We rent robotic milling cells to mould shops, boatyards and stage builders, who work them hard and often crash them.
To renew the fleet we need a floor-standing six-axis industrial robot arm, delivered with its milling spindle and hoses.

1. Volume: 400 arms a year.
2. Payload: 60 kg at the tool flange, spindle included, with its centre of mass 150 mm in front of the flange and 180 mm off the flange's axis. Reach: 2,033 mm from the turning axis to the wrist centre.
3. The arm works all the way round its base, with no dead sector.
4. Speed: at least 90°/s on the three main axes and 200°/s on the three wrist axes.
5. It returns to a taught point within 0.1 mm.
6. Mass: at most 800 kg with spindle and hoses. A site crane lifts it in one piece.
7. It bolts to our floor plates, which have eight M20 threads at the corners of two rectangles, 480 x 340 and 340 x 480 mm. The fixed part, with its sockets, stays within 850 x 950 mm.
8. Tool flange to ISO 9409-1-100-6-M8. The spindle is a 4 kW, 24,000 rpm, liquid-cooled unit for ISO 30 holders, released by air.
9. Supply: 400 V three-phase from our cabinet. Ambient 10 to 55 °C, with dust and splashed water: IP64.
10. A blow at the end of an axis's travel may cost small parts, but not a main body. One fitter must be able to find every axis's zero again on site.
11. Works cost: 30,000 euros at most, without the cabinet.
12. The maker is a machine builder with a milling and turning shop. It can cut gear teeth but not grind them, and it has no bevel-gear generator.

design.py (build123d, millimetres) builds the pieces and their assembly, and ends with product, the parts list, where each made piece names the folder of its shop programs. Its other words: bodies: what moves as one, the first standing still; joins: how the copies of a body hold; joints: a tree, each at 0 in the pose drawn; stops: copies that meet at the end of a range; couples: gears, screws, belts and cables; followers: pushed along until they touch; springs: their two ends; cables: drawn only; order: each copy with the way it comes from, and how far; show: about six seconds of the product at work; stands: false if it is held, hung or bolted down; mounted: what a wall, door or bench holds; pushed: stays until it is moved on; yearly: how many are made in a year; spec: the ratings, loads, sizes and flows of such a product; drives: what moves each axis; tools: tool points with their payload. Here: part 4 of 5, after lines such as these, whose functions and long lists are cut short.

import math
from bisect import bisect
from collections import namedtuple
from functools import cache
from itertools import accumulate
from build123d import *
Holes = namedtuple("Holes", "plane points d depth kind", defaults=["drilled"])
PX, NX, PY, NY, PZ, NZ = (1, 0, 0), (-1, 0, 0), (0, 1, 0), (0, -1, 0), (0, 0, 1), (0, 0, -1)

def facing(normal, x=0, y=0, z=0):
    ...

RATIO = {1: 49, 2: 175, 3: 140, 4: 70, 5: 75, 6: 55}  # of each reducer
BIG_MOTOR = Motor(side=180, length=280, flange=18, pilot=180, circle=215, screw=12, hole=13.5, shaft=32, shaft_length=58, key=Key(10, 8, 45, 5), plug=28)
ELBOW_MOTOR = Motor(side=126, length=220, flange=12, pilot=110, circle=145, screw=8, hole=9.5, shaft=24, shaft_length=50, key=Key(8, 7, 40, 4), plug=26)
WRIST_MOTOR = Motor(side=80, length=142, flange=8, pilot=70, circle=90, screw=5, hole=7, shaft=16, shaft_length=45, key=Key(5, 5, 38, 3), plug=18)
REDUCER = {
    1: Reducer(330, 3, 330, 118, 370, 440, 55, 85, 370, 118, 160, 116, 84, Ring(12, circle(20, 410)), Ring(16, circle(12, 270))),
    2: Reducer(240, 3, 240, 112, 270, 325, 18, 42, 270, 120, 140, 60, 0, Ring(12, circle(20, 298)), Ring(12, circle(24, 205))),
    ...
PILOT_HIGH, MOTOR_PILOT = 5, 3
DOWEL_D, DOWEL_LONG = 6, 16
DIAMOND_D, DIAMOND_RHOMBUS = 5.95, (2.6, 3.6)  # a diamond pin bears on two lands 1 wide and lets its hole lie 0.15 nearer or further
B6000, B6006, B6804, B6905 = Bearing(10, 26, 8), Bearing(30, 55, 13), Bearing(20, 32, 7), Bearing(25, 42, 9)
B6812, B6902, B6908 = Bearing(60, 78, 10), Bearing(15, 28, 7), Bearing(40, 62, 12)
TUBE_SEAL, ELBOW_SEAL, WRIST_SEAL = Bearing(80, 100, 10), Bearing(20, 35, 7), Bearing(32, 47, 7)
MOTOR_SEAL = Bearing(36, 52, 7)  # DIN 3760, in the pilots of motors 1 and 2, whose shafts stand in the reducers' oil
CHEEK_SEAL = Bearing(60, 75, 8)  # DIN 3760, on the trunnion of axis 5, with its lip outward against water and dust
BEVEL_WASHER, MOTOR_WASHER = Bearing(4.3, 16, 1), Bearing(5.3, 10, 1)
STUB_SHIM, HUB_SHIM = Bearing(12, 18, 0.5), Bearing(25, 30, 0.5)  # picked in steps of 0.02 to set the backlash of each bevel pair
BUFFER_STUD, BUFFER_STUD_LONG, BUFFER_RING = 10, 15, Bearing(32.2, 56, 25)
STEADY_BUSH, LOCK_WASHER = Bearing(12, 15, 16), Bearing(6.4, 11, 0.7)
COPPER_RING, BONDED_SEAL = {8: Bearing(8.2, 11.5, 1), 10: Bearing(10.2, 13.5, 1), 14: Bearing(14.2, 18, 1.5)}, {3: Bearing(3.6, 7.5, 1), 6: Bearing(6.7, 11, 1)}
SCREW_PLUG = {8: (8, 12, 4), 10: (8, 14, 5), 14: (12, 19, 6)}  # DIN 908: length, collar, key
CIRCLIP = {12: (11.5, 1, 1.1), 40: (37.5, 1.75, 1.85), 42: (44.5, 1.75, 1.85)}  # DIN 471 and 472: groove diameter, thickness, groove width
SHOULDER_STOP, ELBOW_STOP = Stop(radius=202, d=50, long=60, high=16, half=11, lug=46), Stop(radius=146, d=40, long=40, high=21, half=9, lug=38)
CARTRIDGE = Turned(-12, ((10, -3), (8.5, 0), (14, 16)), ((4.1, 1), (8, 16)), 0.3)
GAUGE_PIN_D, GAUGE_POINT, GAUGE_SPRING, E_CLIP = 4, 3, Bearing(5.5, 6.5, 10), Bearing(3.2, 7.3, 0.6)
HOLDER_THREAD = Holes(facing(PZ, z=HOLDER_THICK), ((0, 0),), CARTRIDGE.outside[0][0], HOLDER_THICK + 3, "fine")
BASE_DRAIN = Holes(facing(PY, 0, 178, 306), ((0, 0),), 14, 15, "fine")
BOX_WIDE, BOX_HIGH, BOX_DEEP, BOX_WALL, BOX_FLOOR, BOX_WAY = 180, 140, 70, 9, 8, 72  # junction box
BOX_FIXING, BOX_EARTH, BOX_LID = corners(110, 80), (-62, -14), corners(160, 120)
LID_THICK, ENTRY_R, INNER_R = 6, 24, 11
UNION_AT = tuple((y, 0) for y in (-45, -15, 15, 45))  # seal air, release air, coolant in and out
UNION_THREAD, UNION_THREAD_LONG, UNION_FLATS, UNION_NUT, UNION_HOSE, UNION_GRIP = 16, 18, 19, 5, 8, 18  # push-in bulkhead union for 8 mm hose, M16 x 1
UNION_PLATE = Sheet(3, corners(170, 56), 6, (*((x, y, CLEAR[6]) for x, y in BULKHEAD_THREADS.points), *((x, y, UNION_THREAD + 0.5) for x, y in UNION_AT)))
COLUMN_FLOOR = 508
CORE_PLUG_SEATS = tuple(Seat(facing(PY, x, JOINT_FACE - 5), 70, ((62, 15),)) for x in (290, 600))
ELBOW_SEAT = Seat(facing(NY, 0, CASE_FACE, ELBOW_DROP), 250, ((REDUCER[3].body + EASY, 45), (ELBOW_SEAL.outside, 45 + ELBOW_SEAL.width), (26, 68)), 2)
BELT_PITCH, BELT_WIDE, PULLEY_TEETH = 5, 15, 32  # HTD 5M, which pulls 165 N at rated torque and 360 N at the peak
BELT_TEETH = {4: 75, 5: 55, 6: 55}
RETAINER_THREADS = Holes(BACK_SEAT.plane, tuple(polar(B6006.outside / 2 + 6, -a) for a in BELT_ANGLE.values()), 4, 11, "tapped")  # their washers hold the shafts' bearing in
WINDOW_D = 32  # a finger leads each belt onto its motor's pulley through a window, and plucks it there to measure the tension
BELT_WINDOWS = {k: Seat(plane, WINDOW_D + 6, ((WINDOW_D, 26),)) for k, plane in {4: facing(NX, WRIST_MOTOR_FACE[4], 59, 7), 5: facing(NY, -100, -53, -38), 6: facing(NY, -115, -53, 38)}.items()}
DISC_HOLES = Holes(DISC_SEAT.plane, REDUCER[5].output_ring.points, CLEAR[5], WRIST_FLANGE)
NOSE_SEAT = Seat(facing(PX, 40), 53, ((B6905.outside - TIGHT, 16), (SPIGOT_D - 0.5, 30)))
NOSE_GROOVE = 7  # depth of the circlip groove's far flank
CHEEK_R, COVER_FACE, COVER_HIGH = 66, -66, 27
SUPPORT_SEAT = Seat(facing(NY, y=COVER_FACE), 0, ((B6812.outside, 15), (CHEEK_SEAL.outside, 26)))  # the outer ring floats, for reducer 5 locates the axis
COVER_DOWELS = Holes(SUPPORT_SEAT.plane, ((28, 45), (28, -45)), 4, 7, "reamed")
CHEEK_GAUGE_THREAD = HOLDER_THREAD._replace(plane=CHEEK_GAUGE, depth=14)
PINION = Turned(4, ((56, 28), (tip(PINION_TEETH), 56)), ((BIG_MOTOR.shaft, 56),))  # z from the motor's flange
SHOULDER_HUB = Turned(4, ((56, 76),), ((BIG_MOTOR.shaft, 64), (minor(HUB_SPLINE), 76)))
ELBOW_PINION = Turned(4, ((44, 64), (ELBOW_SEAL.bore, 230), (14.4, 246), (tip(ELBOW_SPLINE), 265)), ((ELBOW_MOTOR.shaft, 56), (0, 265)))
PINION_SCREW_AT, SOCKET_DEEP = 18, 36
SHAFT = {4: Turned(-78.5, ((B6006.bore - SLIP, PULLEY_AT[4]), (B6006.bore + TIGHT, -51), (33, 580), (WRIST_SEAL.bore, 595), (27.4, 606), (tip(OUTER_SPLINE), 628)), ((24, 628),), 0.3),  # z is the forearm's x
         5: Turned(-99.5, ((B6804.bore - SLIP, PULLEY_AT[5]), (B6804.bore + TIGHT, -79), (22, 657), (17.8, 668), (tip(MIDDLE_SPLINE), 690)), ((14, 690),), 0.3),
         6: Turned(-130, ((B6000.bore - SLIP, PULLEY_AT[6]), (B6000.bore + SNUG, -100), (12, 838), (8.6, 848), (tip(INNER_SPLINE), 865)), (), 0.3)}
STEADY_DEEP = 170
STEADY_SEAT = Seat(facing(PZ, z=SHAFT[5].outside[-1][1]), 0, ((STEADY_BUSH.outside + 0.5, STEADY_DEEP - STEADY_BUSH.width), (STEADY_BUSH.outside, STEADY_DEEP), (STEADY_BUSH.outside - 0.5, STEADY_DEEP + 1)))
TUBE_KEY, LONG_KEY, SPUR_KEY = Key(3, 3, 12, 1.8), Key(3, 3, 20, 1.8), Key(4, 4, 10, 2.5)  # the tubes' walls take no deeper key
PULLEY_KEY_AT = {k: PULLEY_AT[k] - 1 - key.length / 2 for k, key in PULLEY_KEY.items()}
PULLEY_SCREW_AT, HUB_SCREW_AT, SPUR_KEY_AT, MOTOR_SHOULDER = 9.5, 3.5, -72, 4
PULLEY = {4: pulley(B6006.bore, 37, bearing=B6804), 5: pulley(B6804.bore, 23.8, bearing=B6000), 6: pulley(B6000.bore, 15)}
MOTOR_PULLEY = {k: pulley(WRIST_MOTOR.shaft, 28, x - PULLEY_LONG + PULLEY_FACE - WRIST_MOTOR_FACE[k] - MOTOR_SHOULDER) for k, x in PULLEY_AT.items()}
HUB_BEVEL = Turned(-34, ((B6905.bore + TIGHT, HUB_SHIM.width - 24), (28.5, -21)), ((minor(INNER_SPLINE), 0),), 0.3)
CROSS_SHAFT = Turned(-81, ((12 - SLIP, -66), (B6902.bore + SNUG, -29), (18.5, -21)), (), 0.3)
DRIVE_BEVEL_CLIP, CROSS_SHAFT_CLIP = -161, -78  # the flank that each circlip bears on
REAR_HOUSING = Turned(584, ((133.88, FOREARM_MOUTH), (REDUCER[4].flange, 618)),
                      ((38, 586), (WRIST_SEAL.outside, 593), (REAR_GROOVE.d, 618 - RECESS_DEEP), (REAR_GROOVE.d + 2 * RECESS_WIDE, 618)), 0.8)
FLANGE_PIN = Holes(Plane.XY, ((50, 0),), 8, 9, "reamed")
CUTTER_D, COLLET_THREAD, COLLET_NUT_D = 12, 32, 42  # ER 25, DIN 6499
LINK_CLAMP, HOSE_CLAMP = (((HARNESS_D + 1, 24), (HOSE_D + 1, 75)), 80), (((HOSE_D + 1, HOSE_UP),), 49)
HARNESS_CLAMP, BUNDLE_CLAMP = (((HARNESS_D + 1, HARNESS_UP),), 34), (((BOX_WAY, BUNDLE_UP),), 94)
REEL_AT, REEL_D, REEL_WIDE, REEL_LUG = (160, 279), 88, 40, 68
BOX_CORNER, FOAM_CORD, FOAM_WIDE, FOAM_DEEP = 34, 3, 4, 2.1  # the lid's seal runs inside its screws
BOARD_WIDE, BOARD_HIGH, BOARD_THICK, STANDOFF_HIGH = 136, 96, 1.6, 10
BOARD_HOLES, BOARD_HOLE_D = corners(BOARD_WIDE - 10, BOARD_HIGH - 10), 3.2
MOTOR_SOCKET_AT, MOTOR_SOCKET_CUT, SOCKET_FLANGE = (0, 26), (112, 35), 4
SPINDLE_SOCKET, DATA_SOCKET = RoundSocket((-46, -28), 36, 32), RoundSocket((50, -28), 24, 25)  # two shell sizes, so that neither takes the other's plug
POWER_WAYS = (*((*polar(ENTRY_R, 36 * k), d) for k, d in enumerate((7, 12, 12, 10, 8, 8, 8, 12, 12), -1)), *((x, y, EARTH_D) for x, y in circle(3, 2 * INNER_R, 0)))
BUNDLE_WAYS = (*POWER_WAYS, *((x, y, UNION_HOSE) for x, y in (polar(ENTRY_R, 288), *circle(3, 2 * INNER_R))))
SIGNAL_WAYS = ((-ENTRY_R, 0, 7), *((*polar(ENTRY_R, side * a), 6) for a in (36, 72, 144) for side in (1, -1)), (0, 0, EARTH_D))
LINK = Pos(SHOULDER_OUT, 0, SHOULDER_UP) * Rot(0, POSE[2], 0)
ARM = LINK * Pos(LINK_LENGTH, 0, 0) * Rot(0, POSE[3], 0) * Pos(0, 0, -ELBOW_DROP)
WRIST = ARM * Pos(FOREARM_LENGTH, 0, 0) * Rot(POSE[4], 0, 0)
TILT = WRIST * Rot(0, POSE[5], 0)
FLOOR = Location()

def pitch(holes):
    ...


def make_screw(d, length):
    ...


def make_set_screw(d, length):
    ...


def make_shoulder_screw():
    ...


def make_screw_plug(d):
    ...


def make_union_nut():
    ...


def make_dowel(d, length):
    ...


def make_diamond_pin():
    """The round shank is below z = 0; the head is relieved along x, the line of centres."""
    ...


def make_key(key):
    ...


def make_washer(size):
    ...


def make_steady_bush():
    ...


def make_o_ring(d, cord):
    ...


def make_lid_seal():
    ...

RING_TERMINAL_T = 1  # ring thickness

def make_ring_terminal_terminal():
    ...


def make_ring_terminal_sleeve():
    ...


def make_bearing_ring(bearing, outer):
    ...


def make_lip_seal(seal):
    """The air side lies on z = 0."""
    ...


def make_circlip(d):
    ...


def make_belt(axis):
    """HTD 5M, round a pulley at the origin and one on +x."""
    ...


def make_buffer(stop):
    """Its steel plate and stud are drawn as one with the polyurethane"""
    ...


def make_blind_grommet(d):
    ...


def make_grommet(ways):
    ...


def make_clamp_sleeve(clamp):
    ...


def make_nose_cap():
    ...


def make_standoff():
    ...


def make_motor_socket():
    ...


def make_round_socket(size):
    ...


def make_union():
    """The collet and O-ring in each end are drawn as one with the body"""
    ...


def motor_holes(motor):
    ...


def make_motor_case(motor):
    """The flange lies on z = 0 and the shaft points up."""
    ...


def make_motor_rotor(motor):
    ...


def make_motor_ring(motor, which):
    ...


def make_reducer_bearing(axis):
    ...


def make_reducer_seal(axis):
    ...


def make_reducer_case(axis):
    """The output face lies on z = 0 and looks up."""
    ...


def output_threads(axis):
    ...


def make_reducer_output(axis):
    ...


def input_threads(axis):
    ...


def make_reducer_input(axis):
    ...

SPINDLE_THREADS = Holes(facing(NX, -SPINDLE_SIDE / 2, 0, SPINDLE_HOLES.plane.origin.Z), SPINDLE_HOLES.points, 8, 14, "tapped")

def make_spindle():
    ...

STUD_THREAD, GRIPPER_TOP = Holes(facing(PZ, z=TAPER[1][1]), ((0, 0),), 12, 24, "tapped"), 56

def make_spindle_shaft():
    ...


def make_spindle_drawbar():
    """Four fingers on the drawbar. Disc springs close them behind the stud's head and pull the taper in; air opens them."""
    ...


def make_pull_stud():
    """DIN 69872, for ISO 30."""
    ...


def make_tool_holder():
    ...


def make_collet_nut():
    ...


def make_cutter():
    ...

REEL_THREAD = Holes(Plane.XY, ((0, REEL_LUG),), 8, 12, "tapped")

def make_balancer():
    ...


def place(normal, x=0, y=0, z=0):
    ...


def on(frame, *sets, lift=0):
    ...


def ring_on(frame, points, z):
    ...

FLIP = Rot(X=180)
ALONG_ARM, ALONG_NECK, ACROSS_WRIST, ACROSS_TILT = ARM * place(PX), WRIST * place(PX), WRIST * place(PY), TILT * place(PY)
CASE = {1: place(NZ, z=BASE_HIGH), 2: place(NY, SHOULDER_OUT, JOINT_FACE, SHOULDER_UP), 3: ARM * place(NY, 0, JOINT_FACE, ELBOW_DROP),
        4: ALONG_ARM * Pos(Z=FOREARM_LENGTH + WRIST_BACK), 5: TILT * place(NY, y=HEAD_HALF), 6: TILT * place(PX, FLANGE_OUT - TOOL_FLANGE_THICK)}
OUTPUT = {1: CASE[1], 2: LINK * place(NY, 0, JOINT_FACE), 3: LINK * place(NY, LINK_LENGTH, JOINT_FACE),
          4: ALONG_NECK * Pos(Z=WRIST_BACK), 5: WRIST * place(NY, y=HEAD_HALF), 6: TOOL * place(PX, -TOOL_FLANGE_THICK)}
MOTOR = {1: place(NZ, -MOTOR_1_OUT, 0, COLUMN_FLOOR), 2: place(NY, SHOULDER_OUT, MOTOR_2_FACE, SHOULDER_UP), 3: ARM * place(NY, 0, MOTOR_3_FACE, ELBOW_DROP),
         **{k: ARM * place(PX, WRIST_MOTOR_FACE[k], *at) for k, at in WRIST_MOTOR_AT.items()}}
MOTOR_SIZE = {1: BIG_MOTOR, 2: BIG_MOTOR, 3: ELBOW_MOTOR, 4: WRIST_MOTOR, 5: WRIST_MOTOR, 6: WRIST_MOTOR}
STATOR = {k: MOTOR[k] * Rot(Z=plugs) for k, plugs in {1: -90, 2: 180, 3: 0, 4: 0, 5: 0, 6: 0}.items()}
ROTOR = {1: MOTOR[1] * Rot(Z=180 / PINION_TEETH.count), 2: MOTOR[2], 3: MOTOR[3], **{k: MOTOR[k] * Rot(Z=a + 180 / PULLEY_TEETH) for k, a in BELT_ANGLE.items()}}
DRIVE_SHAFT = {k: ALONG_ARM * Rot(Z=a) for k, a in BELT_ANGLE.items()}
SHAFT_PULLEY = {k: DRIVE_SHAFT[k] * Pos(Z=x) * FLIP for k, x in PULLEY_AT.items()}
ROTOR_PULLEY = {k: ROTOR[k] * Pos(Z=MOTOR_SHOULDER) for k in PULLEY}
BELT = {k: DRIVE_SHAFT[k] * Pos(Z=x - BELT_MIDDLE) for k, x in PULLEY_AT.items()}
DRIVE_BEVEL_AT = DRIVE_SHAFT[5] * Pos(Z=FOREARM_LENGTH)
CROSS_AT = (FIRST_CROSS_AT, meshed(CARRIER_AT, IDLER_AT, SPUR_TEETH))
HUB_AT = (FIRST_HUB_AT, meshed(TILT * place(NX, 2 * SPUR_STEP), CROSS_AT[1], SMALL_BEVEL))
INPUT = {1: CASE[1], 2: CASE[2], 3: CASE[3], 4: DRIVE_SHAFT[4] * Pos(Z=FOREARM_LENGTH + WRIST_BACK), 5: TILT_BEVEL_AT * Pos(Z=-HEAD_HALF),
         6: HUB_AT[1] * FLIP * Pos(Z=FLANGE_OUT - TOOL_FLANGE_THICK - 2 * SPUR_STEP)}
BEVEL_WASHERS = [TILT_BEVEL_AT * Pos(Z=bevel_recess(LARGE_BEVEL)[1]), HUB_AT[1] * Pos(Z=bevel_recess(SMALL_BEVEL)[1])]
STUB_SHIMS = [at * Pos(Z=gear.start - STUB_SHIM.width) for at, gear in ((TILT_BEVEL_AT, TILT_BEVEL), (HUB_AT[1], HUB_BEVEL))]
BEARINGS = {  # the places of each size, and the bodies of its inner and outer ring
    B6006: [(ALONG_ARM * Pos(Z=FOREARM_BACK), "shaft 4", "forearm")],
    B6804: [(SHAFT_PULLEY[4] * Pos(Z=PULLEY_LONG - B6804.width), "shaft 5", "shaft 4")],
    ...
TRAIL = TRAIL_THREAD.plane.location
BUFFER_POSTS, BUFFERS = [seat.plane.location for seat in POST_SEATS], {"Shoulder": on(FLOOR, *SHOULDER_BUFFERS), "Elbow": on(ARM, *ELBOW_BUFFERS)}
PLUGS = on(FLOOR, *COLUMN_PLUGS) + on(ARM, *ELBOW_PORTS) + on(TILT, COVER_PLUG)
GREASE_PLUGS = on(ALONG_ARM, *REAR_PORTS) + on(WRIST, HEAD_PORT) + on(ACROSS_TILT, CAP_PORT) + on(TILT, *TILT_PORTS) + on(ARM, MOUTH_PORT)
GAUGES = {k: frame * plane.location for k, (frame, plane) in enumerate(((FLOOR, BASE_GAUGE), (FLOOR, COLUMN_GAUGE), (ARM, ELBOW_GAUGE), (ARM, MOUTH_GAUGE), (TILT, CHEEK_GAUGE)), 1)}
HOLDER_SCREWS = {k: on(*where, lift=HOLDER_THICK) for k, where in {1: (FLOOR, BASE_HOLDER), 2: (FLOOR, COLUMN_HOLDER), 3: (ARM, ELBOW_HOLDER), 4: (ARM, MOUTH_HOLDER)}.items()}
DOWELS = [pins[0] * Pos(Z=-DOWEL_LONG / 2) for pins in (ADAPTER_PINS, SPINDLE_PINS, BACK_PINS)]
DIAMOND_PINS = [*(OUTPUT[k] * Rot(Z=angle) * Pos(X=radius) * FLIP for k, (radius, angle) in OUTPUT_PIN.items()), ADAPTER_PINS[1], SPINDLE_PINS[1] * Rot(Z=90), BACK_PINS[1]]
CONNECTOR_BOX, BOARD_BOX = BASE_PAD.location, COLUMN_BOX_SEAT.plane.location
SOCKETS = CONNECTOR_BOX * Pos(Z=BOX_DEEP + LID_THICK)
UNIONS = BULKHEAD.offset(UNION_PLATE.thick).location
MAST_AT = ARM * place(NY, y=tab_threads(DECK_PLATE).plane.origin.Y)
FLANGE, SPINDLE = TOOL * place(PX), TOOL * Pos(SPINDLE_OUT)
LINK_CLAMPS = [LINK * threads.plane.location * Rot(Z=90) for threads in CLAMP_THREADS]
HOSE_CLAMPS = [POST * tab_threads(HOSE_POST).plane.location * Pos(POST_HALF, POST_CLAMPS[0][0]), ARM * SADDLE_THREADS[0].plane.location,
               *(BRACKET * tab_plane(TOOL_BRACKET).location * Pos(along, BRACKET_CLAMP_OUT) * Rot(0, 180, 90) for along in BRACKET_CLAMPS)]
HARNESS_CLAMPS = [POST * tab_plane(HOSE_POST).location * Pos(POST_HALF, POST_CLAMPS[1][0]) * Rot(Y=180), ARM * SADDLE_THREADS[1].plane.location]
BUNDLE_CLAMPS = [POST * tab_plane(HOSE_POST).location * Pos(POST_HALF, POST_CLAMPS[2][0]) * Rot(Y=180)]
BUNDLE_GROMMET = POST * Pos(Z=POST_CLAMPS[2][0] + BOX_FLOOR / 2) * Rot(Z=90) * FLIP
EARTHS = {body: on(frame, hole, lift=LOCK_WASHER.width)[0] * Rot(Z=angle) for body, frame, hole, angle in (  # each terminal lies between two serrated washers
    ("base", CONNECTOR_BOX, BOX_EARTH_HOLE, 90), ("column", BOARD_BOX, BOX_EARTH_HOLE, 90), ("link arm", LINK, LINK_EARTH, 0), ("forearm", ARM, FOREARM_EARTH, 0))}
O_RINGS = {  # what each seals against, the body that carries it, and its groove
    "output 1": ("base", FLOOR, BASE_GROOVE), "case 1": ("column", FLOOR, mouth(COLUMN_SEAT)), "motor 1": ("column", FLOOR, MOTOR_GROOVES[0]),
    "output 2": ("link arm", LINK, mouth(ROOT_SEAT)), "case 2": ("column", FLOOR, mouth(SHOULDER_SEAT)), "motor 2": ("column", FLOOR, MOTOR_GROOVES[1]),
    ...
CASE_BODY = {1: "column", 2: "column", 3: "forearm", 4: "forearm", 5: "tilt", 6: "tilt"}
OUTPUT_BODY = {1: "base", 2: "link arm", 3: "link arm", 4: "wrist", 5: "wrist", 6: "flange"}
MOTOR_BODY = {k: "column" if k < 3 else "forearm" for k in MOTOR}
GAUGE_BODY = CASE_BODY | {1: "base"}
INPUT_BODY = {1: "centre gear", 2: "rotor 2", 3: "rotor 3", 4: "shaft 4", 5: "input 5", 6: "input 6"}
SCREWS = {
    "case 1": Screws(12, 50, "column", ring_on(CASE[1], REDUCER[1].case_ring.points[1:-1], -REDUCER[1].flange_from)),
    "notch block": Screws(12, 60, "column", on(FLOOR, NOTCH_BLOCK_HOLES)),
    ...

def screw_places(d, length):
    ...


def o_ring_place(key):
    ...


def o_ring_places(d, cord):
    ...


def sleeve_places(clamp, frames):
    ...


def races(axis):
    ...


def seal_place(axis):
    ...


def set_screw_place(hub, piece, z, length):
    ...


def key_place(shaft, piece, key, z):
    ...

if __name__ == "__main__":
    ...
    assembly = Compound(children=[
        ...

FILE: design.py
        *[STATOR[k] * make_motor_ring(BIG_MOTOR, "resolver") for k in (1, 2)],  # Main motor resolver
        *[ROTOR[k] * make_motor_rotor(BIG_MOTOR) for k in (1, 2)],  # Main motor rotor
        *[STATOR[k] * Pos(Z=MOTOR_PILOT - MOTOR_SEAL.width) * make_lip_seal(MOTOR_SEAL) for k in (1, 2)],  # Main motor seal
        STATOR[3] * make_motor_case(ELBOW_MOTOR),  # Elbow motor case-1
        STATOR[3] * make_motor_ring(ELBOW_MOTOR, "stator"),  # Elbow motor stator-1
        STATOR[3] * make_motor_ring(ELBOW_MOTOR, "brake"),  # Elbow motor brake-1
        STATOR[3] * make_motor_ring(ELBOW_MOTOR, "resolver"),  # Elbow motor resolver-1
        ROTOR[3] * make_motor_rotor(ELBOW_MOTOR),  # Elbow motor rotor-1
        *[STATOR[k] * make_motor_case(WRIST_MOTOR) for k in (4, 5, 6)],  # Wrist motor case
        *[STATOR[k] * make_motor_ring(WRIST_MOTOR, "stator") for k in (4, 5, 6)],  # Wrist motor stator
        *[STATOR[k] * make_motor_ring(WRIST_MOTOR, "brake") for k in (4, 5, 6)],  # Wrist motor brake
        *[STATOR[k] * make_motor_ring(WRIST_MOTOR, "resolver") for k in (4, 5, 6)],  # Wrist motor resolver
        *[ROTOR[k] * make_motor_rotor(WRIST_MOTOR) for k in (4, 5, 6)],  # Wrist motor rotor
        CASE[1] * make_reducer_case(1),  # Reducer 1 case-1
        OUTPUT[1] * make_reducer_output(1),  # Reducer 1 output-1
        INPUT[1] * make_reducer_input(1),  # Reducer 1 input-1
        *[at * make_reducer_bearing(1) for at in races(1)],  # Reducer 1 bearing
        seal_place(1) * make_reducer_seal(1),  # Reducer 1 seal-1
        CASE[2] * make_reducer_case(2),  # Reducer 2 case-1
        OUTPUT[2] * make_reducer_output(2),  # Reducer 2 output-1
        INPUT[2] * make_reducer_input(2),  # Reducer 2 input-1
        *[at * make_reducer_bearing(2) for at in races(2)],  # Reducer 2 bearing
        seal_place(2) * make_reducer_seal(2),  # Reducer 2 seal-1
        CASE[3] * make_reducer_case(3),  # Reducer 3 case-1
        OUTPUT[3] * make_reducer_output(3),  # Reducer 3 output-1
        INPUT[3] * make_reducer_input(3),  # Reducer 3 input-1
        *[at * make_reducer_bearing(3) for at in races(3)],  # Reducer 3 bearing
        seal_place(3) * make_reducer_seal(3),  # Reducer 3 seal-1
        CASE[4] * make_reducer_case(4),  # Reducer 4 case-1
        OUTPUT[4] * make_reducer_output(4),  # Reducer 4 output-1
        INPUT[4] * make_reducer_input(4),  # Reducer 4 input-1
        *[at * make_reducer_bearing(4) for at in races(4)],  # Reducer 4 bearing
        seal_place(4) * make_reducer_seal(4),  # Reducer 4 seal-1
        CASE[5] * make_reducer_case(5),  # Reducer 5 case-1
        OUTPUT[5] * make_reducer_output(5),  # Reducer 5 output-1
        INPUT[5] * make_reducer_input(5),  # Reducer 5 input-1
        *[at * make_reducer_bearing(5) for at in races(5)],  # Reducer 5 bearing
        seal_place(5) * make_reducer_seal(5),  # Reducer 5 seal-1
        CASE[6] * make_reducer_case(6),  # Reducer 6 case-1
        OUTPUT[6] * make_reducer_output(6),  # Reducer 6 output-1
        INPUT[6] * make_reducer_input(6),  # Reducer 6 input-1
        *[at * make_reducer_bearing(6) for at in races(6)],  # Reducer 6 bearing
        seal_place(6) * make_reducer_seal(6),  # Reducer 6 seal-1
        *[at * make_bearing_ring(B6000, outer=False) for at, *_ in BEARINGS[B6000]],  # Bearing 6000 inner
        *[at * make_bearing_ring(B6000, outer=True) for at, *_ in BEARINGS[B6000]],  # Bearing 6000 outer
        *[at * make_bearing_ring(B6006, outer=False) for at, *_ in BEARINGS[B6006]],  # Bearing 6006 inner
        *[at * make_bearing_ring(B6006, outer=True) for at, *_ in BEARINGS[B6006]],  # Bearing 6006 outer
        *[at * make_bearing_ring(B6804, outer=False) for at, *_ in BEARINGS[B6804]],  # Bearing 6804 inner
        *[at * make_bearing_ring(B6804, outer=True) for at, *_ in BEARINGS[B6804]],  # Bearing 6804 outer
        *[at * make_bearing_ring(B6812, outer=False) for at, *_ in BEARINGS[B6812]],  # Bearing 6812 inner
        *[at * make_bearing_ring(B6812, outer=True) for at, *_ in BEARINGS[B6812]],  # Bearing 6812 outer
        *[at * make_bearing_ring(B6902, outer=False) for at, *_ in BEARINGS[B6902]],  # Bearing 6902 inner
        *[at * make_bearing_ring(B6902, outer=True) for at, *_ in BEARINGS[B6902]],  # Bearing 6902 outer
        *[at * make_bearing_ring(B6905, outer=False) for at, *_ in BEARINGS[B6905]],  # Bearing 6905 inner
        *[at * make_bearing_ring(B6905, outer=True) for at, *_ in BEARINGS[B6905]],  # Bearing 6905 outer
        *[at * make_bearing_ring(B6908, outer=False) for at, *_ in BEARINGS[B6908]],  # Bearing 6908 inner
        *[at * make_bearing_ring(B6908, outer=True) for at, *_ in BEARINGS[B6908]],  # Bearing 6908 outer
        *[at * make_o_ring(40, 1.5) for at in o_ring_places(40, 1.5)],  # O-ring 40x1.5
        *[at * make_o_ring(56, 2) for at in o_ring_places(56, 2)],  # O-ring 56x2
        *[at * make_o_ring(62, 2) for at in o_ring_places(62, 2)],  # O-ring 62x2
        *[at * make_o_ring(70, 2) for at in o_ring_places(70, 2)],  # O-ring 70x2
        *[at * make_o_ring(90, 2) for at in o_ring_places(90, 2)],  # O-ring 90x2
        *[at * make_o_ring(100, 2) for at in o_ring_places(100, 2)],  # O-ring 100x2
        *[at * make_o_ring(100, 4) for at in o_ring_places(100, 4)],  # O-ring 100x4
        *[at * make_o_ring(120, 2) for at in o_ring_places(120, 2)],  # O-ring 120x2
        *[at * make_o_ring(140, 2) for at in o_ring_places(140, 2)],  # O-ring 140x2
        *[at * make_o_ring(200, 2) for at in o_ring_places(200, 2)],  # O-ring 200x2
        *[at * make_o_ring(270, 3) for at in o_ring_places(270, 3)],  # O-ring 270x3
        *[at * make_o_ring(200, 3) for at in o_ring_places(200, 3)],  # O-ring 200x3
        *[at * make_o_ring(370, 3) for at in o_ring_places(370, 3)],  # O-ring 370x3
        DRIVE_SHAFT[5] * STEADY_SEAT.plane.offset(-STEADY_DEEP).location * make_steady_bush(),  # Steady bush-1
        BELT[4] * make_belt(4),  # Long belt-1
        *[BELT[k] * make_belt(5) for k in (5, 6)],  # Short belt
        place(NZ, z=COLUMN_FLOOR) * make_lip_seal(TUBE_SEAL),  # Tube seal-1
        ARM * ELBOW_SEAT.plane.location * Pos(Z=-ELBOW_SEAT.bores[0][1] - ELBOW_SEAL.width) * make_lip_seal(ELBOW_SEAL),  # Elbow seal-1
        ALONG_ARM * Pos(Z=REAR_HOUSING.inside[0][1]) * make_lip_seal(WRIST_SEAL),  # Wrist seal-1
        ACROSS_TILT * Pos(Z=COVER_FACE + SUPPORT_SEAT.bores[0][1]) * make_lip_seal(CHEEK_SEAL),  # Cheek seal-1
        *[key_place(DRIVE_SHAFT[k], SHAFT[k], TUBE_KEY, PULLEY_KEY_AT[k]) * make_key(TUBE_KEY) for k in (4, 5)],  # Pulley key
        key_place(DRIVE_SHAFT[6], SHAFT[6], LONG_KEY, PULLEY_KEY_AT[6]) * make_key(LONG_KEY),  # Long pulley key-1
        *[key_place(at, CROSS_SHAFT, SPUR_KEY, SPUR_KEY_AT) * make_key(SPUR_KEY) for at in CROSS_AT],  # Gear key
        *[at * Pos(Z=CROSS_SHAFT_CLIP) * FLIP * make_circlip(12) for at in CROSS_AT],  # Circlip 12
        DRIVE_BEVEL_AT * Pos(Z=DRIVE_BEVEL_CLIP) * FLIP * make_circlip(40),  # Circlip 40-1
        WRIST * NOSE_SEAT.plane.location * Pos(Z=-NOSE_GROOVE) * make_circlip(42),  # Circlip 42-1
        WRIST * NOSE_SEAT.plane.location * make_nose_cap(),  # Nose cap-1
        *[at * make_washer(BEVEL_WASHER) for at in BEVEL_WASHERS + on(ARM, RETAINER_THREADS)],  # Washer
        *[at * make_dowel(4, 12) for at in on(TILT, COVER_DOWELS, lift=-6)],  # Cover dowel
        *[at * make_dowel(8, 24) for at in on(FLANGE, FLANGE_PIN, lift=-8)],  # Flange dowel
        *[at * make_dowel(DOWEL_D, DOWEL_LONG) for at in DOWELS],  # Dowel
        *[at * make_diamond_pin() for at in DIAMOND_PINS],  # Diamond pin
        *[at * make_washer(STUB_SHIM) for at in STUB_SHIMS],  # Shim 12
        HUB_AT[0] * Pos(Z=HUB_BEVEL.outside[0][1] - HUB_SHIM.width) * make_washer(HUB_SHIM),  # Shim 25-1
        *[at * make_washer(MOTOR_WASHER) for k in PULLEY for at in on(MOTOR[k], motor_holes(WRIST_MOTOR))],  # Motor washer
        *[at * make_washer(BUFFER_RING) for at in BUFFER_POSTS],  # Buffer
        *[at * make_buffer(SHOULDER_STOP) for at in BUFFERS["Shoulder"]],  # Shoulder buffer
        *[at * make_buffer(ELBOW_STOP) for at in BUFFERS["Elbow"]],  # Elbow buffer
        *[at * Pos(Z=COPPER_RING[8].width) * make_screw_plug(8) for at in GREASE_PLUGS],  # Grease plug
        *[at * make_washer(COPPER_RING[8]) for at in GREASE_PLUGS],  # Grease plug ring
        TRAIL * make_shoulder_screw(),  # Shoulder screw-1
        *[at * Pos(Z=COPPER_RING[10].width) * make_screw_plug(10) for at in PLUGS],  # Oil plug
        *[at * make_washer(COPPER_RING[10]) for at in PLUGS],  # Oil plug ring
        BASE_DRAIN.plane.location * Pos(Z=COPPER_RING[14].width) * make_screw_plug(14),  # Drain plug-1
        BASE_DRAIN.plane.location * make_washer(COPPER_RING[14]),  # Drain plug ring-1
        *[at * Pos(Z=BOX_DEEP - FOAM_DEEP / 2) * make_lid_seal() for at in (CONNECTOR_BOX, BOARD_BOX)],  # Lid seal
        *[at * make_washer(BONDED_SEAL[6]) for box in (CONNECTOR_BOX, BOARD_BOX) for at in ring_on(box, BOX_FIXING, BOX_FLOOR)],  # Bonded seal M6
        *[at * make_washer(BONDED_SEAL[3]) for at in ring_on(BOARD_BOX, BOARD_HOLES, BOX_DEEP + LID_THICK)],  # Bonded seal M3
        *[at * make_ring_terminal_terminal() for at in EARTHS.values()],  # Earth terminal
        *[at * make_ring_terminal_sleeve() for at in EARTHS.values()],  # Earth terminal sleeve
        *[at * Pos(Z=z) * make_washer(LOCK_WASHER) for at in EARTHS.values() for z in (-LOCK_WASHER.width, RING_TERMINAL_T)],  # Lock washer
        *[LINK * seat.plane.location * make_blind_grommet(seat.bores[0][0]) for seat in CORE_PLUG_SEATS],  # Core plug
        *[ARM * seat.plane.location * make_blind_grommet(WINDOW_D) for seat in BELT_WINDOWS.values()],  # Window plug
        *[at * make_standoff() for at in ring_on(BOARD_BOX, BOARD_HOLES, BOX_DEEP - STANDOFF_HIGH)],  # Standoff
        SOCKETS * Pos(*MOTOR_SOCKET_AT) * make_motor_socket(),  # Motor socket-1
        SOCKETS * Pos(*SPINDLE_SOCKET.at) * make_round_socket(SPINDLE_SOCKET),  # Spindle socket-1
        SOCKETS * Pos(*DATA_SOCKET.at) * make_round_socket(DATA_SOCKET),  # Data socket-1
        *[at * make_union() for at in ring_on(UNIONS, UNION_AT, 0)],  # Hose union
        *[at * FLIP * make_union_nut() for at in ring_on(UNIONS, UNION_AT, -UNION_PLATE.thick)],  # Union nut
        MAST_AT * Pos(*REEL_AT) * make_balancer(),  # Balancer-1
        CONNECTOR_BOX * make_grommet(POWER_WAYS),  # Cable grommet-1
        BUNDLE_GROMMET * make_grommet(BUNDLE_WAYS),  # Bundle grommet-1
        BOARD_BOX * make_grommet(SIGNAL_WAYS),  # Signal grommet-1
        *[at * make_clamp_sleeve(LINK_CLAMP) for at in sleeve_places(LINK_CLAMP, LINK_CLAMPS)],  # Link clamp sleeve
        *[at * make_clamp_sleeve(HOSE_CLAMP) for at in sleeve_places(HOSE_CLAMP, HOSE_CLAMPS)],  # Hose clamp sleeve
        *[at * make_clamp_sleeve(HARNESS_CLAMP) for at in sleeve_places(HARNESS_CLAMP, HARNESS_CLAMPS)],  # Harness clamp sleeve
        *[at * make_clamp_sleeve(BUNDLE_CLAMP) for at in sleeve_places(BUNDLE_CLAMP, BUNDLE_CLAMPS)],  # Bundle clamp sleeve
        SPINDLE * make_spindle(),  # Spindle-1
        SPINDLE * make_spindle_shaft(),  # Spindle shaft-1
        SPINDLE * STUD_THREAD.plane.location * make_spindle_drawbar(),  # Spindle drawbar-1
        SPINDLE * STUD_THREAD.plane.location * make_pull_stud(),  # Pull stud-1
        SPINDLE * make_tool_holder(),  # Tool holder-1
        SPINDLE * make_collet_nut(),  # Collet nut-1
        SPINDLE * make_cutter(),  # Cutter-1
        *[set_screw_place(ROTOR[k], piece, PINION_SCREW_AT, 10) * make_set_screw(6, 10) for k, piece in enumerate((PINION, SHOULDER_HUB, ELBOW_PINION), 1)],  # Set screw M6x10, thread lock
        *[set_screw_place(*hub, 6) * make_set_screw(4, 6) for k in PULLEY for hub in ((SHAFT_PULLEY[k], PULLEY[k], PULLEY_SCREW_AT), (ROTOR_PULLEY[k], MOTOR_PULLEY[k], HUB_SCREW_AT))],  # Set screw M4x6, thread lock
        *[at * make_screw(3, 6) for at in screw_places(3, 6)],  # Screw M3x6
        *[at * make_screw(3, 12) for at in screw_places(3, 12)],  # Screw M3x12
        *[at * make_screw(4, 10) for at in screw_places(4, 10)],  # Screw M4x10, thread lock
        *[at * make_screw(4, 16) for at in screw_places(4, 16)],  # Screw M4x16, thread lock
        *[at * make_screw(4, 30) for at in screw_places(4, 30)],  # Screw M4x30, thread lock
        *[at * make_screw(5, 16) for at in screw_places(5, 16)],  # Screw M5x16, 12.9, thread lock
        *[at * make_screw(5, 20) for at in screw_places(5, 20)],  # Screw M5x20, 12.9, thread lock
        *[at * make_screw(5, 25) for at in screw_places(5, 25)],  # Screw M5x25, 12.9, thread lock
        *[at * make_screw(5, 30) for at in screw_places(5, 30)],  # Screw M5x30
        *[at * make_screw(5, 35) for at in screw_places(5, 35)],  # Screw M5x35, 12.9, thread lock
        *[at * make_screw(6, 12) for at in screw_places(6, 12)],  # Screw M6x12
        *[at * make_screw(6, 16) for at in screw_places(6, 16)],  # Screw M6x16, thread lock
        *[at * make_screw(6, 20) for at in screw_places(6, 20)],  # Screw M6x20
        *[at * make_screw(6, 25) for at in screw_places(6, 25)],  # Screw M6x25, thread lock
        *[at * make_screw(6, 40) for at in screw_places(6, 40)],  # Screw M6x40
        *[at * make_screw(6, 45) for at in screw_places(6, 45)],  # Screw M6x45
        *[at * make_screw(6, 55) for at in screw_places(6, 55)],  # Screw M6x55
        *[at * make_screw(6, 60) for at in screw_places(6, 60)],  # Screw M6x60
        *[at * make_screw(6, 90) for at in screw_places(6, 90)],  # Screw M6x90
        *[at * make_screw(6, 100) for at in screw_places(6, 100)],  # Screw M6x100
        *[at * make_screw(8, 16) for at in screw_places(8, 16)],  # Screw M8x16, thread lock
        *[at * make_screw(8, 20) for at in screw_places(8, 20)],  # Screw M8x20, thread lock
        *[at * make_screw(8, 25) for at in screw_places(8, 25)],  # Screw M8x25
        *[at * make_screw(8, 35) for at in screw_places(8, 35)],  # Screw M8x35, 10.9
        *[at * make_screw(8, 40) for at in screw_places(8, 40)],  # Screw M8x40
        *[at * make_screw(8, 45) for at in screw_places(8, 45)],  # Screw M8x45
        *[at * make_screw(8, 50) for at in screw_places(8, 50)],  # Screw M8x50
        *[at * make_screw(12, 30) for at in screw_places(12, 30)],  # Screw M12x30
        *[at * make_screw(12, 45) for at in screw_places(12, 45)],  # Screw M12x45, 10.9
        *[at * make_screw(12, 50) for at in screw_places(12, 50)],  # Screw M12x50, 10.9
        *[at * make_screw(12, 60) for at in screw_places(12, 60)],  # Screw M12x60, 10.9
        *[at * make_screw(16, 70) for at in screw_places(16, 70)],  # Screw M16x70, 10.9
    ])


# ---- Product

IRON, CAST_ALLOY, ALLOY, SHEET_ALLOY = "ductile iron", "aluminium A356", "aluminium 6061-T6", "aluminium 5052-H32"
GEAR_STEEL, TOUGH_STEEL, STEEL, STAINLESS = "case-hardening steel 16MnCr5", "alloy steel 42CrMo4", "steel C45", "stainless steel 304"
WHITE, BLACK, BLACKENED = "#f2f1ec paint", "#19191a paint", "blackened steel"
MADE = {
    (IRON, WHITE): ("Base", "Column", "Wrist body", "Tilt housing"),
    (CAST_ALLOY, WHITE): ("Link arm", "Forearm", "Belt housing", "Gear cover", "Junction box"),
    (ALLOY, WHITE): ("Rear housing", "Cap"),
    (SHEET_ALLOY, WHITE): ("Connector plate", "Board lid"),
    (GEAR_STEEL, "steel"): ("Centre gear", "Pinion", "Shoulder pinion", "Elbow pinion", "Cross shaft", "Spur gear", "Idler"),
    (TOUGH_STEEL, "steel"): ("Outer shaft", "Middle shaft", "Inner shaft", "Shoulder hub", "Drive bevel", "Tilt bevel", "Hub bevel", "Trunnion", "Carrier", "Idler pin"),
    (TOUGH_STEEL, BLACKENED): ("Tool flange", "Stop pin", "Trailing stop", "Buffer post"),
    (STEEL, BLACKENED): ("Outer pulley", "Middle pulley", "Inner pulley", "Motor pulley", "Long motor pulley", "Guide tube", "Spacer sleeve", "Gauge pin", "Notch block", "Notch finger"),
    (STEEL, "zinc steel"): ("Cartridge", "Centring disc"),
    (ALLOY, "#4a4832 anodised"): ("Adapter",),
    (ALLOY, "#8b8e92 anodised"): ("Spindle plate",),
    (STAINLESS, "stainless steel"): ("Tool bracket", "Deck plate", "Union plate", "Gauge spring"),
    ("structural steel S355", WHITE): ("Hose post", "Gauge holder", "Long gauge holder"),
    ("structural steel S355", "zinc steel"): ("Shoulder ring", "Elbow ring", "Cap ring"),
    (ALLOY, "aluminium"): ("Mast",),
    ("rubber NBR", "black rubber"): ("Cover gasket", "Belt gasket"),
    ("FR4", "green"): ("Resolver board",),
}
MOTORS = {  # name, as sold with its torque at standstill, mass in grams
    BIG_MOTOR: ("Main motor", "AC servomotor 400 V 5.5 kW 24 N m, 3000 rpm, with 24 V brake 36 N m, resolver and oil-tight FKM shaft seal", 26000),
    ELBOW_MOTOR: ("Elbow motor", "AC servomotor 400 V 3 kW 11 N m, 3000 rpm, with 24 V brake 18 N m and resolver", 11500),
    WRIST_MOTOR: ("Wrist motor", "AC servomotor 400 V 1.2 kW 4.2 N m, 3000 rpm, with 24 V brake 6 N m and resolver", 3900),
}
MOTOR_SHARE = {"case": 0.24, "stator": 0.42, "rotor": 0.22, "brake": 0.1, "resolver": 0.02}
REDUCER_SIZE = {1: (3100, 24500, 46200, 4600, 2080, 26), 2: (3100, 14600, 25600, 2230, 920, 19), 3: (1600, 6200, 10900, 870, 415, 14),  # N m, and grams of each part
                4: (410, 2750, 2850, 520, 95, 8), 5: (245, 1290, 1680, 370, 60, 7), 6: (165, 1030, 960, 140, 63, 7)}
REDUCER_PARTS = {"case": (WHITE,), "output": (WHITE,), "input": (), "bearing": (), "seal": ("black rubber", "rubber FKM")}
LOCKED = ((4, 10), (4, 16), (4, 30), (5, 16), (5, 20), (5, 25), (5, 35), (6, 16), (6, 25), (8, 16), (8, 20))  # screws with a short grip, in gear chambers, or on what turns
# Zinc flake; on the reducers M5 takes 9 N m, M8 31, M12 105 and M16 250
GRADE = {(5, 16): 12.9, (5, 20): 12.9, (5, 25): 12.9, (5, 35): 12.9, (8, 35): 10.9, (12, 45): 10.9, (12, 50): 10.9, (12, 60): 10.9, (16, 70): 10.9}
TORQUE = {1: (2700, 6800), 2: (3100, 7800), 3: (1250, 3200), 4: (245, 520), 5: (245, 550), 6: (165, 380)}  # rated and peak, at the axis


def copies(name, count, first=1):
    return [f"{name}-{n}" for n in range(first, first + count)]


def point(at, x=0, y=0, z=0):
    return [round(v, 4) for v in (at * Pos(x, y, z)).position]


def way(at, direction=PZ):
    return [round(v, 7) for v in (at * Pos(direction)).position - at.position]


def threads(holes, male=False):
    return {"threads": [{"male": male, "d": holes.d, "pitch": pitch(holes), "from": point(at), "to": point(at, z=-holes.depth)} for at in on(FLOOR, holes)]}


def stud(d, long, kind="tapped"):
    return threads(Holes(Plane.XY, ((0, 0),), d, long, kind), male=True)


def bought(name, grams, finish="steel", material="steel", **more):
    return {"bought": name, "finish": finish, "material": material, "grams": round(grams, 1), **more}


def seal(size, grams):
    return bought("rotary shaft seal {} x {} x {}, type A, FKM".format(*size), grams, "black rubber", "rubber FKM")


def motor(axis, *parts):
    n = [k for k in MOTOR if MOTOR_SIZE[k] == MOTOR_SIZE[axis]].index(axis) + 1
    whole = [*MOTOR_SHARE, "seal"] if MOTOR_SIZE[axis] == BIG_MOTOR else MOTOR_SHARE
    return [f"{MOTORS[MOTOR_SIZE[axis]][0]} {part}-{n}" for part in parts or whole]


def reducer(axis, *parts):
    return [name for part in parts or REDUCER_PARTS for name in copies(f"Reducer {axis} {part}", 2 if part == "bearing" else 1)]


def bearing(size, n=1):
    return [f"Bearing {BEARING_NAME[size]} {ring}-{n}" for ring in ("inner", "outer")]


def screw_name(d, length):
    return f"Screw M{d}x{length}" + f", {GRADE.get((d, length))}" * ((d, length) in GRADE) + ", thread lock" * ((d, length) in LOCKED)


def screws(key):
    d, length, _, places = SCREWS[key]
    before = sum(len(s.places) for s in list(SCREWS.values())[:list(SCREWS).index(key)] if s[:2] == (d, length))
    return copies(screw_name(d, length), len(places), before + 1)


def o_ring(key):
    size = O_RINGS[key][2][1:]
    return "O-ring {}x{}-{}".format(*size, [k for k, (_, _, ring) in O_RINGS.items() if ring[1:] == size].index(key) + 1)


def put(names, at, travel, direction=PZ):
    return {"put": [names] if isinstance(names, str) else names, "from": way(at, direction), "travel": travel}


def screw(*keys):
    return [put(screws(key), SCREWS[key].places[0], SCREWS[key].length + 1) for key in keys]


def lay(*keys):
    return [put(o_ring(key), o_ring_place(key), 6) for key in keys]


def oil_plug(n):
    return [put(f"Oil plug{part}-{n}", PLUGS[n - 1], 10) for part in (" ring", "")]


def grease_plugs(*numbers):
    return [put(f"Grease plug{part}-{n}", GREASE_PLUGS[n - 1], 10) for n in numbers for part in (" ring", "")]


def buffers(joint):
    return [put(f"{joint} buffer-{n}", at, BUFFER_STUD_LONG + 1) for n, at in enumerate(BUFFERS[joint], 1)]


def gauge(axis):
    """The cartridge is built aside. Its holder is set to the notch when the robot is calibrated, and then locked."""
    at, name = GAUGES[axis], f"gauge {axis}"
    steps = [put(f"E-clip-{2 * axis}", at, 8, NX), put(f"Gauge spring-{axis}", at, 32, NZ), put(f"Cartridge-{axis}", at, 36, NZ), put(f"E-clip-{2 * axis - 1}", at, 8, NX)]
    if axis not in HOLDER_NAME:
        return [group(name, f"Gauge pin-{axis}", *steps), put("@" + name, at, 50)]
    return [group(name, f"Gauge pin-{axis}", *steps, put(HOLDER_NAME[axis], at, 20, NZ)), put("@" + name, HOLDER_SCREWS[axis][0], 20), *screw(f"holder {axis}")]


def earth_stack(body):
    n = list(EARTHS).index(body) + 1
    return [f"Lock washer-{2 * n - 1}"], [f"Earth terminal-{n}", f"Earth terminal sleeve-{n}"], [f"Lock washer-{2 * n}"]


def earth(body):
    return [*(put(names, EARTHS[body], 70) for names in earth_stack(body)), *screw(f"{body} earth")]


def junction_box(n, body, at, grommet):
    return [put(f"Junction box-{n}", at, 20), put(copies("Bonded seal M6", 4, 4 * n - 3), at, 70), *screw(f"{body} box"), *earth(body), put(grommet, at, 75), put(f"Lid seal-{n}", at, 6)]


def screw_through_the_cheek(key):
    """Each screw is laid in from the side. A straight driver turns it through a hole in the gear cheek, which is swung over it."""
    return [{"put": [name], "path": [way(at, (0, 0, 26)), way(at, (0, 130 if y > 24 else -130, 0))]} for name, at, (_, y) in zip(screws(key), SCREWS[key].places, DISC_HOLES.points)]


def group(name, first, *steps):
    return {"group": name, "steps": [{"put": [first] if isinstance(first, str) else first}, *steps]}


def hinge(name, parent, body, at, direction=PZ, **more):
    return {"name": name, "type": "hinge", "on": parent, "moves": body, "at": point(at), "axis": way(at, direction), **more}

def main_motor(axis, pinion, travel):
    steps = put(pinion, ROTOR[axis], 60), put(f"Set screw M6x10, thread lock-{axis}", ROTOR[axis], 14, PY)
    return [group(f"motor {axis}", motor(axis), *steps), put(f"@motor {axis}", MOTOR[axis], travel, NZ), *screw(f"motor {axis}")]


def wrist_shaft(axis, shaft, carries=None):
    at, name = DRIVE_SHAFT[axis], SHAFT_NAME[axis]
    return [put(shaft, at, 1000), put(KEY_NAME[axis], at, 10, PX), put(f"{name} pulley-1", at, 30, NZ), put(f"Set screw M4x6, thread lock-{2 * axis - 7}", at, 22, NY),
            put(BELT_NAME[axis], at, 30, NZ), *([put(bearing(carries), at, 12, NZ)] if carries else [])]


def wrist_motor(axis):
    steps = put(PULLEY_NAME[axis], ROTOR[axis], 45), put(f"Set screw M4x6, thread lock-{2 * axis - 6}", ROTOR[axis], 8, PY)
    return [group(f"motor {axis}", motor(axis), *steps), put(f"@motor {axis}", MOTOR[axis], 55, NZ), put(copies("Motor washer", 4, 4 * axis - 15), MOTOR[axis], 10, NZ), *screw(f"motor {axis}")]


def cross_drive(n, holder, *more):
    """A tube through the holder backs the first bearing's inner ring as the shaft goes in. A flat ram presses both rings of the second, with the shaft's head on the anvil."""
    at = CROSS_AT[n - 1]
    steps = (put(bearing(B6902, 2 * n - 1), at, 10), *more, put(f"Cross shaft-{n}", at, 60), put(bearing(B6902, 2 * n), at, 25, NZ), put(f"Gear key-{n}", at, 10, PX),
             put(f"Spur gear-{n}", at, 20, NZ), put(f"Circlip 12-{n}", at, 6, NZ))
    return [group(holder, holder.capitalize() + "-1", *steps), put("@" + holder, at, 60, NZ), *screw(holder)]


def sleeves(key):
    return copies(key[:-1].capitalize() + "sleeve", 2, 2 * int(key[-1]) - 1)


def clamp(kind, n, at):
    return [put(names, at, 140) for names in ([f"{kind.capitalize()} clamp-{n}", *sleeves(f"{kind} clamp {n}")], screws(f"{kind} clamp {n}"))]


BEARING_NAME = {B6000: "6000", B6006: "6006", B6804: "6804", B6812: "6812", B6902: "6902", B6905: "6905", B6908: "6908"}
BELT_NAME = {4: "Long belt-1", 5: "Short belt-1", 6: "Short belt-2"}
SHAFT_NAME = {4: "Outer", 5: "Middle", 6: "Inner"}
PULLEY_NAME = {4: "Motor pulley-1", 5: "Long motor pulley-1", 6: "Motor pulley-2"}
KEY_NAME = {4: "Pulley key-1", 5: "Pulley key-2", 6: "Long pulley key-1"}
HOLDER_NAME = {1: "Gauge holder-1", 2: "Gauge holder-2", 3: "Gauge holder-3", 4: "Long gauge holder-1"}
NOTCHED = {1: "Notch block-1", 2: "Link arm-1", 3: "Link arm-1", 4: "Wrist body-1", 5: "Wrist body-1"}
SPINDLE_UNIT = "milling spindle motor 400 V 4 kW, 24000 rpm, liquid-cooled, ISO 30 with sprung drawbar, air release and clamp sensor, with encoder"
PIECES = {
    **{name: {"folder": name.lower().replace(" ", "_"), "material": material, "finish": finish} for (material, finish), names in MADE.items() for name in names},
    **{f"{name} {part}": bought(sold, grams * share, *((BLACK, "aluminium") if part == "case" else ())) for name, sold, grams in MOTORS.values() for part, share in MOTOR_SHARE.items()},
    "Main motor seal": bought(MOTORS[BIG_MOTOR][1], 12, "black rubber", "rubber FKM"),
    **{f"Reducer {k} {part}": bought(f"cycloidal reducer {RATIO[k]} to 1, {rated} N m, with angular-contact output bearings", grams, *look)
       for k, (rated, *masses) in REDUCER_SIZE.items() for (part, look), grams in zip(REDUCER_PARTS.items(), masses)},
    **{f"Bearing {name} {ring}": bought("ball bearing {}-2RS C3 {} x {} x {}".format(name, *b), share * (b.outside ** 2 - b.bore ** 2) * b.width)
       for b, name in BEARING_NAME.items() for ring, share in (("inner", 0.0016), ("outer", 0.0026))},
    **{screw_name(s.d, s.length): {"bought": f"ISO4762 M{s.d}x{s.length}", "finish": "zinc steel"} for s in SCREWS.values()},
    **{f"Set screw {size}, thread lock": {"bought": f"ISO4026 {size}"} for size in ("M6x10", "M4x6")},
    **{BELT_NAME[k][:-2]: bought(f"timing belt round-tooth 5 mm HTD 5M, {BELT_WIDE} wide, endless, {n * BELT_PITCH} long, {n} teeth, high-power grade, 450 N", 0.3 * n, "black rubber", "rubber CR", flexible=True)
       for k, n in BELT_TEETH.items()},
    **{f"Circlip {d}": bought(f"{'shaft circlip DIN 471' if groove < d else 'bore circlip DIN 472'} {d} x {thick}, groove {groove} x {wide}", d * d / 280, BLACKENED, "spring steel", flexible=True)
       for d, (groove, thick, wide) in CIRCLIP.items()},
    **{o_ring(key)[:-2]: {"bought": "ORING {}x{}".format(*ring[1:]), "finish": "black rubber", "material": "rubber NBR"} for key, (_, _, ring) in O_RINGS.items()},
    **{f"Bonded seal M{d}": bought("bonded seal M{}, {} x {} x {}, nitrile".format(d, *size), d / 12, "zinc steel") for d, size in BONDED_SEAL.items()},
    "Lid seal": bought(f"sponge cord {FOAM_CORD} mm, EPDM foam, endless, 538 long", 2, "black rubber", "foam"),
    "Tube seal": seal(TUBE_SEAL, 36),
    "Elbow seal": seal(ELBOW_SEAL, 7),
    "Wrist seal": seal(WRIST_SEAL, 10),
    "Cheek seal": seal(CHEEK_SEAL, 18),
    "Pulley key": bought("parallel key DIN6885 A 3 x 3 x 12, steel C45", 0.8),
    "Long pulley key": bought("parallel key DIN6885 A 3 x 3 x 20, steel C45", 1.4),
    "Gear key": bought("parallel key DIN6885 A 4 x 4 x 10, steel C45", 1.2),
    "Nose cap": bought("end cap seal 42 x 4, NBR", 6, WHITE, "rubber NBR"),
    "Washer": bought("large washer 4.3 x 16 x 1", 1.5),
    "Cover dowel": {"bought": "ISO2338 4x12"},
    "Flange dowel": {"bought": "ISO2338 8x24"},
    "Dowel": {"bought": f"ISO2338 {DOWEL_D}x{DOWEL_LONG}"},
    "Diamond pin": bought(f"diamond locating pin, shank {DOWEL_D} r6, head {DIAMOND_D}, {DOWEL_LONG} long, hardened and ground steel", 3),
    "E-clip": {"bought": f"DIN6799 {E_CLIP.bore}", "flexible": True},
    "Motor washer": {"bought": "ISO7089 M5", "finish": "zinc steel"},
    **{f"Shim {size.bore}": bought("shim ring {} x {} x {}".format(*size), size.bore / 28) for size in (STUB_SHIM, HUB_SHIM)},
    "Buffer": bought("polyurethane buffer ring 32 x 56 x 25, 90 Shore A", 50, "black rubber", "TPU"),
    **{f"{joint} buffer": bought(f"polyurethane stop buffer {stop.d} x {stop.long}, 90 Shore A, on a steel plate with stud M{BUFFER_STUD}", grams, "#f2f1ec plastic", "TPU", **stud(BUFFER_STUD, BUFFER_STUD_LONG))
       for joint, stop, grams in (("Shoulder", SHOULDER_STOP, 190), ("Elbow", ELBOW_STOP, 95))},
    "Grease plug": bought("screw plug DIN908 M8x1, steel, hexagon socket 4", 5, "zinc steel", **stud(8, SCREW_PLUG[8][0], "fine")),
    "Grease plug ring": bought("flat sealing ring DIN 7603 8 x 11.5 x 1, copper, for M8", 0.5, "copper", "copper"),
    "Window plug": bought(f"blind grommet {WINDOW_D}, EPDM", 5, "#f2f1ec plastic", "rubber EPDM"),
    "Shoulder screw": bought("shoulder screw ISO 7379 16 x 25, M12, thread lock", 92, BLACKENED, **stud(12, 18)),
    "Oil plug": bought("screw plug DIN908 M10x1, steel, hexagon socket 5", 7.3, "zinc steel", **stud(10, SCREW_PLUG[10][0], "fine")),
    "Oil plug ring": bought("flat sealing ring DIN 7603 10 x 13.5 x 1, copper, for M10", 0.6, "copper", "copper"),
    "Drain plug": bought("screw plug DIN908 M14x1.5, steel, hexagon socket 6", 18.3, "zinc steel", **stud(14, SCREW_PLUG[14][0], "fine")),
    "Drain plug ring": bought("flat sealing ring DIN 7603 14 x 18 x 1.5, copper, for M14", 1.3, "copper", "copper"),
    "Steady bush": bought("sintered bronze bush {} x {} x {}, outside s7, oil-filled".format(*STEADY_BUSH), 7, "bronze", "sintered bronze"),
    "Earth terminal": bought("crimp ring terminal M6, yellow, 4-6 mm2", 1.9, "tin", "copper, tinned"),
    "Earth terminal sleeve": bought("crimp ring terminal M6, yellow, 4-6 mm2", 0.2, "yellow plastic", "pvc"),
    "Lock washer": bought("serrated lock washer DIN 6798 A 6.4", 0.4, "zinc steel", "spring steel"),
    "Union nut": bought("hexagon lock nut M16 x 1, 19 across flats", 4.7, "nickel", "brass", **threads(Holes(facing(PZ, z=UNION_NUT), ((0, 0),), UNION_THREAD, UNION_NUT, "extra fine"))),
    "Core plug": bought("blind grommet 62, EPDM", 14, "#f2f1ec plastic", "rubber EPDM"),
    "Standoff": bought("hexagon standoff M3 x 10, tapped through", 1.6, "brass", "brass", **threads(Holes(facing(PZ, z=STANDOFF_HIGH), ((0, 0),), 3, STANDOFF_HIGH, "tapped"))),
    "Motor socket": bought("heavy-duty connector size 24B, bulkhead housing with keyed inserts, 400 V 40 A", 380, "grey paint", "aluminium"),
    "Spindle socket": bought("circular connector, square flange socket, keyed, shell 22", 70, "nickel", "zinc"),
    "Data socket": bought("circular connector, square flange socket, keyed, shell 16", 40, "nickel", "zinc"),
    "Hose union": bought("push-in bulkhead union for 8 mm hose, M16 x 1", 45, "nickel", "brass", **stud(UNION_THREAD, UNION_THREAD_LONG, "extra fine")),
    "Balancer": bought("spring balancer 2 to 3 kg, die-cast housing", 620, "#2f74b8 paint", "aluminium", **threads(REEL_THREAD)),
    "Cable grommet": bought("cable entry grommet 72, slit, twelve ways that grip", 32, "black rubber", "rubber EPDM"),
    "Bundle grommet": bought("cable entry grommet 72, slit, sixteen ways that grip", 30, "black rubber", "rubber EPDM"),
    "Signal grommet": bought("cable entry grommet 72, slit, eight ways that grip", 36, "black rubber", "rubber EPDM"),
    **{f"{name} clamp{part}": bought(f"conduit holder for {takes} mm, PA6 with steel sleeves", *rest)
       for name, takes, grams, (_, grip) in (("Link", "36 and 54", 120, LINK_CLAMP), ("Hose", 54, 85, HOSE_CLAMP), ("Harness", 36, 52, HARNESS_CLAMP), ("Bundle", 72, 200, BUNDLE_CLAMP))
       for part, *rest in (("", grams, "black plastic", "PA6"), (" sleeve", grip / 8, "zinc steel"))},
    "Spindle": bought(SPINDLE_UNIT, 7400, "#222321 paint", "aluminium", **threads(SPINDLE_THREADS)),
    "Spindle shaft": bought(SPINDLE_UNIT, 3060),
    "Spindle drawbar": bought(SPINDLE_UNIT, 40, material="spring steel"),
    "Pull stud": bought("pull stud DIN 69872 for ISO 30, M12", 36, **stud(12, 20)),
    "Tool holder": bought("collet chuck ISO 30, ER 25, with 12 mm collet", 780, threads=[{"male": True, "d": COLLET_THREAD, "pitch": 1.5, "from": [0, 0, -220], "to": [0, 0, -232]}]),
    "Collet nut": bought("collet nut ER 25, M32 x 1.5", 125, BLACKENED, threads=[{"male": False, "d": COLLET_THREAD, "pitch": 1.5, "from": [0, 0, -220], "to": [0, 0, -232]}]),
    "Cutter": bought("HSS end mill 12 x 140, two flutes", 115),
}
PIECES["Cartridge"] |= stud(HOLDER_THREAD.d, -CARTRIDGE.start, "fine")
PIECES["Tool holder"]["threads"] += threads(STUD_THREAD)["threads"]
for k in REDUCER:
    PIECES[f"Reducer {k} output"] |= threads(output_threads(k))
    PIECES[f"Reducer {k} input"] |= threads(input_threads(k)) if k in (1, 5, 6) else {}
for name, thread in (("Gauge holder", HOLDER_THREAD), ("Long gauge holder", HOLDER_THREAD), ("Tilt housing", CHEEK_GAUGE_THREAD)):
    PIECES[name] |= threads(thread)

BODIES = {
    "base": ["Base-1"],
    "column": ["Column-1", "Tube seal-1", "Shoulder screw-1", "Hose post-1", "Hose clamp-1", "Harness clamp-1", "Bundle clamp-1", "Bundle grommet-1", "Junction box-2", "Signal grommet-1", "Lid seal-2",
               "Board lid-1", "Resolver board-1", *copies("Standoff", 4), *copies("Bonded seal M3", 4), *copies("Bonded seal M6", 4, 5), *copies("Buffer", 2), *copies("Buffer post", 2),
               *copies("Shoulder buffer", 2), "Notch block-1", *copies("Main motor seal", 2)],
    "link arm": ["Link arm-1", "Shoulder ring-1", "Elbow ring-1", *copies("Core plug", 2), *copies("Link clamp", 2)],
    "forearm": ["Forearm-1", "Belt housing-1", "Rear housing-1", "Elbow seal-1", "Wrist seal-1", "Deck plate-1", "Mast-1", "Balancer-1", "Hose clamp-2", "Harness clamp-2",
                *copies("Elbow buffer", 2), *copies("Window plug", 3), *copies("Motor washer", 12), *copies("Washer", 3, 3), *BELT_NAME.values(), "Belt gasket-1", "Dowel-3", "Diamond pin-6"],
    "wrist": ["Wrist body-1", "Spacer sleeve-1", "Trunnion-1", "Circlip 42-1", "Nose cap-1", *copies("Diamond pin", 2)],
    "tilt": ["Tilt housing-1", "Gear cover-1", "Cap-1", "Cap ring-1", "Notch finger-1", "Carrier-1", "Idler pin-1", "Cover gasket-1", "Cheek seal-1", *copies("Cover dowel", 2)],
    "flange": ["Tool flange-1", "Flange dowel-1", "Centring disc-1", "Adapter-1", "Spindle plate-1", "Spindle-1", "Tool bracket-1", *copies("Hose clamp", 2, 3),
               *copies("Dowel", 2), *copies("Diamond pin", 3, 3)],
    "cutter": ["Spindle shaft-1", "Spindle drawbar-1", "Pull stud-1", "Tool holder-1", "Collet nut-1", "Cutter-1"],
    "trailing stop": ["Trailing stop-1"],
    "centre gear": ["Centre gear-1"],
    **{f"rotor {k}": [f"{name}-1", f"Set screw M6x10, thread lock-{k}"] for k, name in enumerate(("Pinion", "Shoulder hub", "Elbow pinion"), 1)},
    **{f"rotor {k}": [PULLEY_NAME[k], f"Set screw M4x6, thread lock-{2 * k - 6}"] for k in SHAFT},
    **{f"shaft {k}": [f"{name} shaft-1", f"{name} pulley-1", KEY_NAME[k], f"Set screw M4x6, thread lock-{2 * k - 7}"] for k, name in SHAFT_NAME.items()},
    "input 5": ["Tilt bevel-1", "Washer-1", "Shim 12-1"],
    "input 6": ["Hub bevel-2", "Washer-2", "Shim 12-2"],
    **{body: [f"{name}-{n}" for name in ("Cross shaft", "Spur gear", "Gear key", "Circlip 12")] for n, body in enumerate(("cross shaft", "lay shaft"), 1)},
    "idler": ["Idler-1"],
    **{f"gauge pin {k}": [f"Gauge pin-{k}", *copies("E-clip", 2, 2 * k - 1)] for k in GAUGES},
}
BODIES["rotor 2"] += ["Shoulder pinion-1"]
BODIES["shaft 5"] += ["Drive bevel-1", "Circlip 40-1", "Steady bush-1"]
BODIES["shaft 6"] += ["Hub bevel-1", "Shim 25-1"]
for k in REDUCER:
    BODIES[CASE_BODY[k]] += reducer(k, "case", "bearing", "seal")
    BODIES[OUTPUT_BODY[k]] += reducer(k, "output")
    BODIES[INPUT_BODY[k]] += reducer(k, "input")
    BODIES[MOTOR_BODY[k]] += motor(k, "case", "stator", "brake", "resolver")
    BODIES[f"rotor {k}"] += motor(k, "rotor")
for k in GAUGES:
    BODIES[GAUGE_BODY[k]] += [f"Cartridge-{k}", f"Gauge spring-{k}", *([HOLDER_NAME[k]] if k in HOLDER_NAME else [])]
for size, places in BEARINGS.items():
    for n, (_, *bodies) in enumerate(places, 1):
        for body, ring in zip(bodies, bearing(size, n)):
            BODIES[body].append(ring)
for key, (body, *_) in O_RINGS.items():
    BODIES[body].append(o_ring(key))
for body in EARTHS:
    BODIES[body] += sum(earth_stack(body), [])
for n, body in enumerate(("column", "column", "column", "forearm", "forearm", "tilt"), 1):
    BODIES[body] += [f"Oil plug-{n}", f"Oil plug ring-{n}"]
for n, body in enumerate(("forearm", "forearm", "wrist", "tilt", "tilt", "tilt", "forearm"), 1):
    BODIES[body] += [f"Grease plug-{n}", f"Grease plug ring-{n}"]
for key, s in SCREWS.items():
    BODIES[s.body] += screws(key) + (sleeves(key) if "clamp" in key else [])

BEARING_SEATS = {  # what each inner and outer ring is pressed onto and into; None: it floats
    B6006: [("Outer shaft-1", "Forearm-1")], B6804: [("Middle shaft-1", "Outer pulley-1")], B6000: [("Inner shaft-1", "Middle pulley-1")],
    B6908: [("Drive bevel-1", "Wrist body-1")] * 2, B6905: [("Hub bevel-1", "Wrist body-1")], B6812: [("Trunnion-1", None)],
    B6902: [("Cross shaft-1", "Trunnion-1")] * 2 + [("Cross shaft-2", "Carrier-1")] * 2 + [("Idler pin-1", "Idler-1")],
}
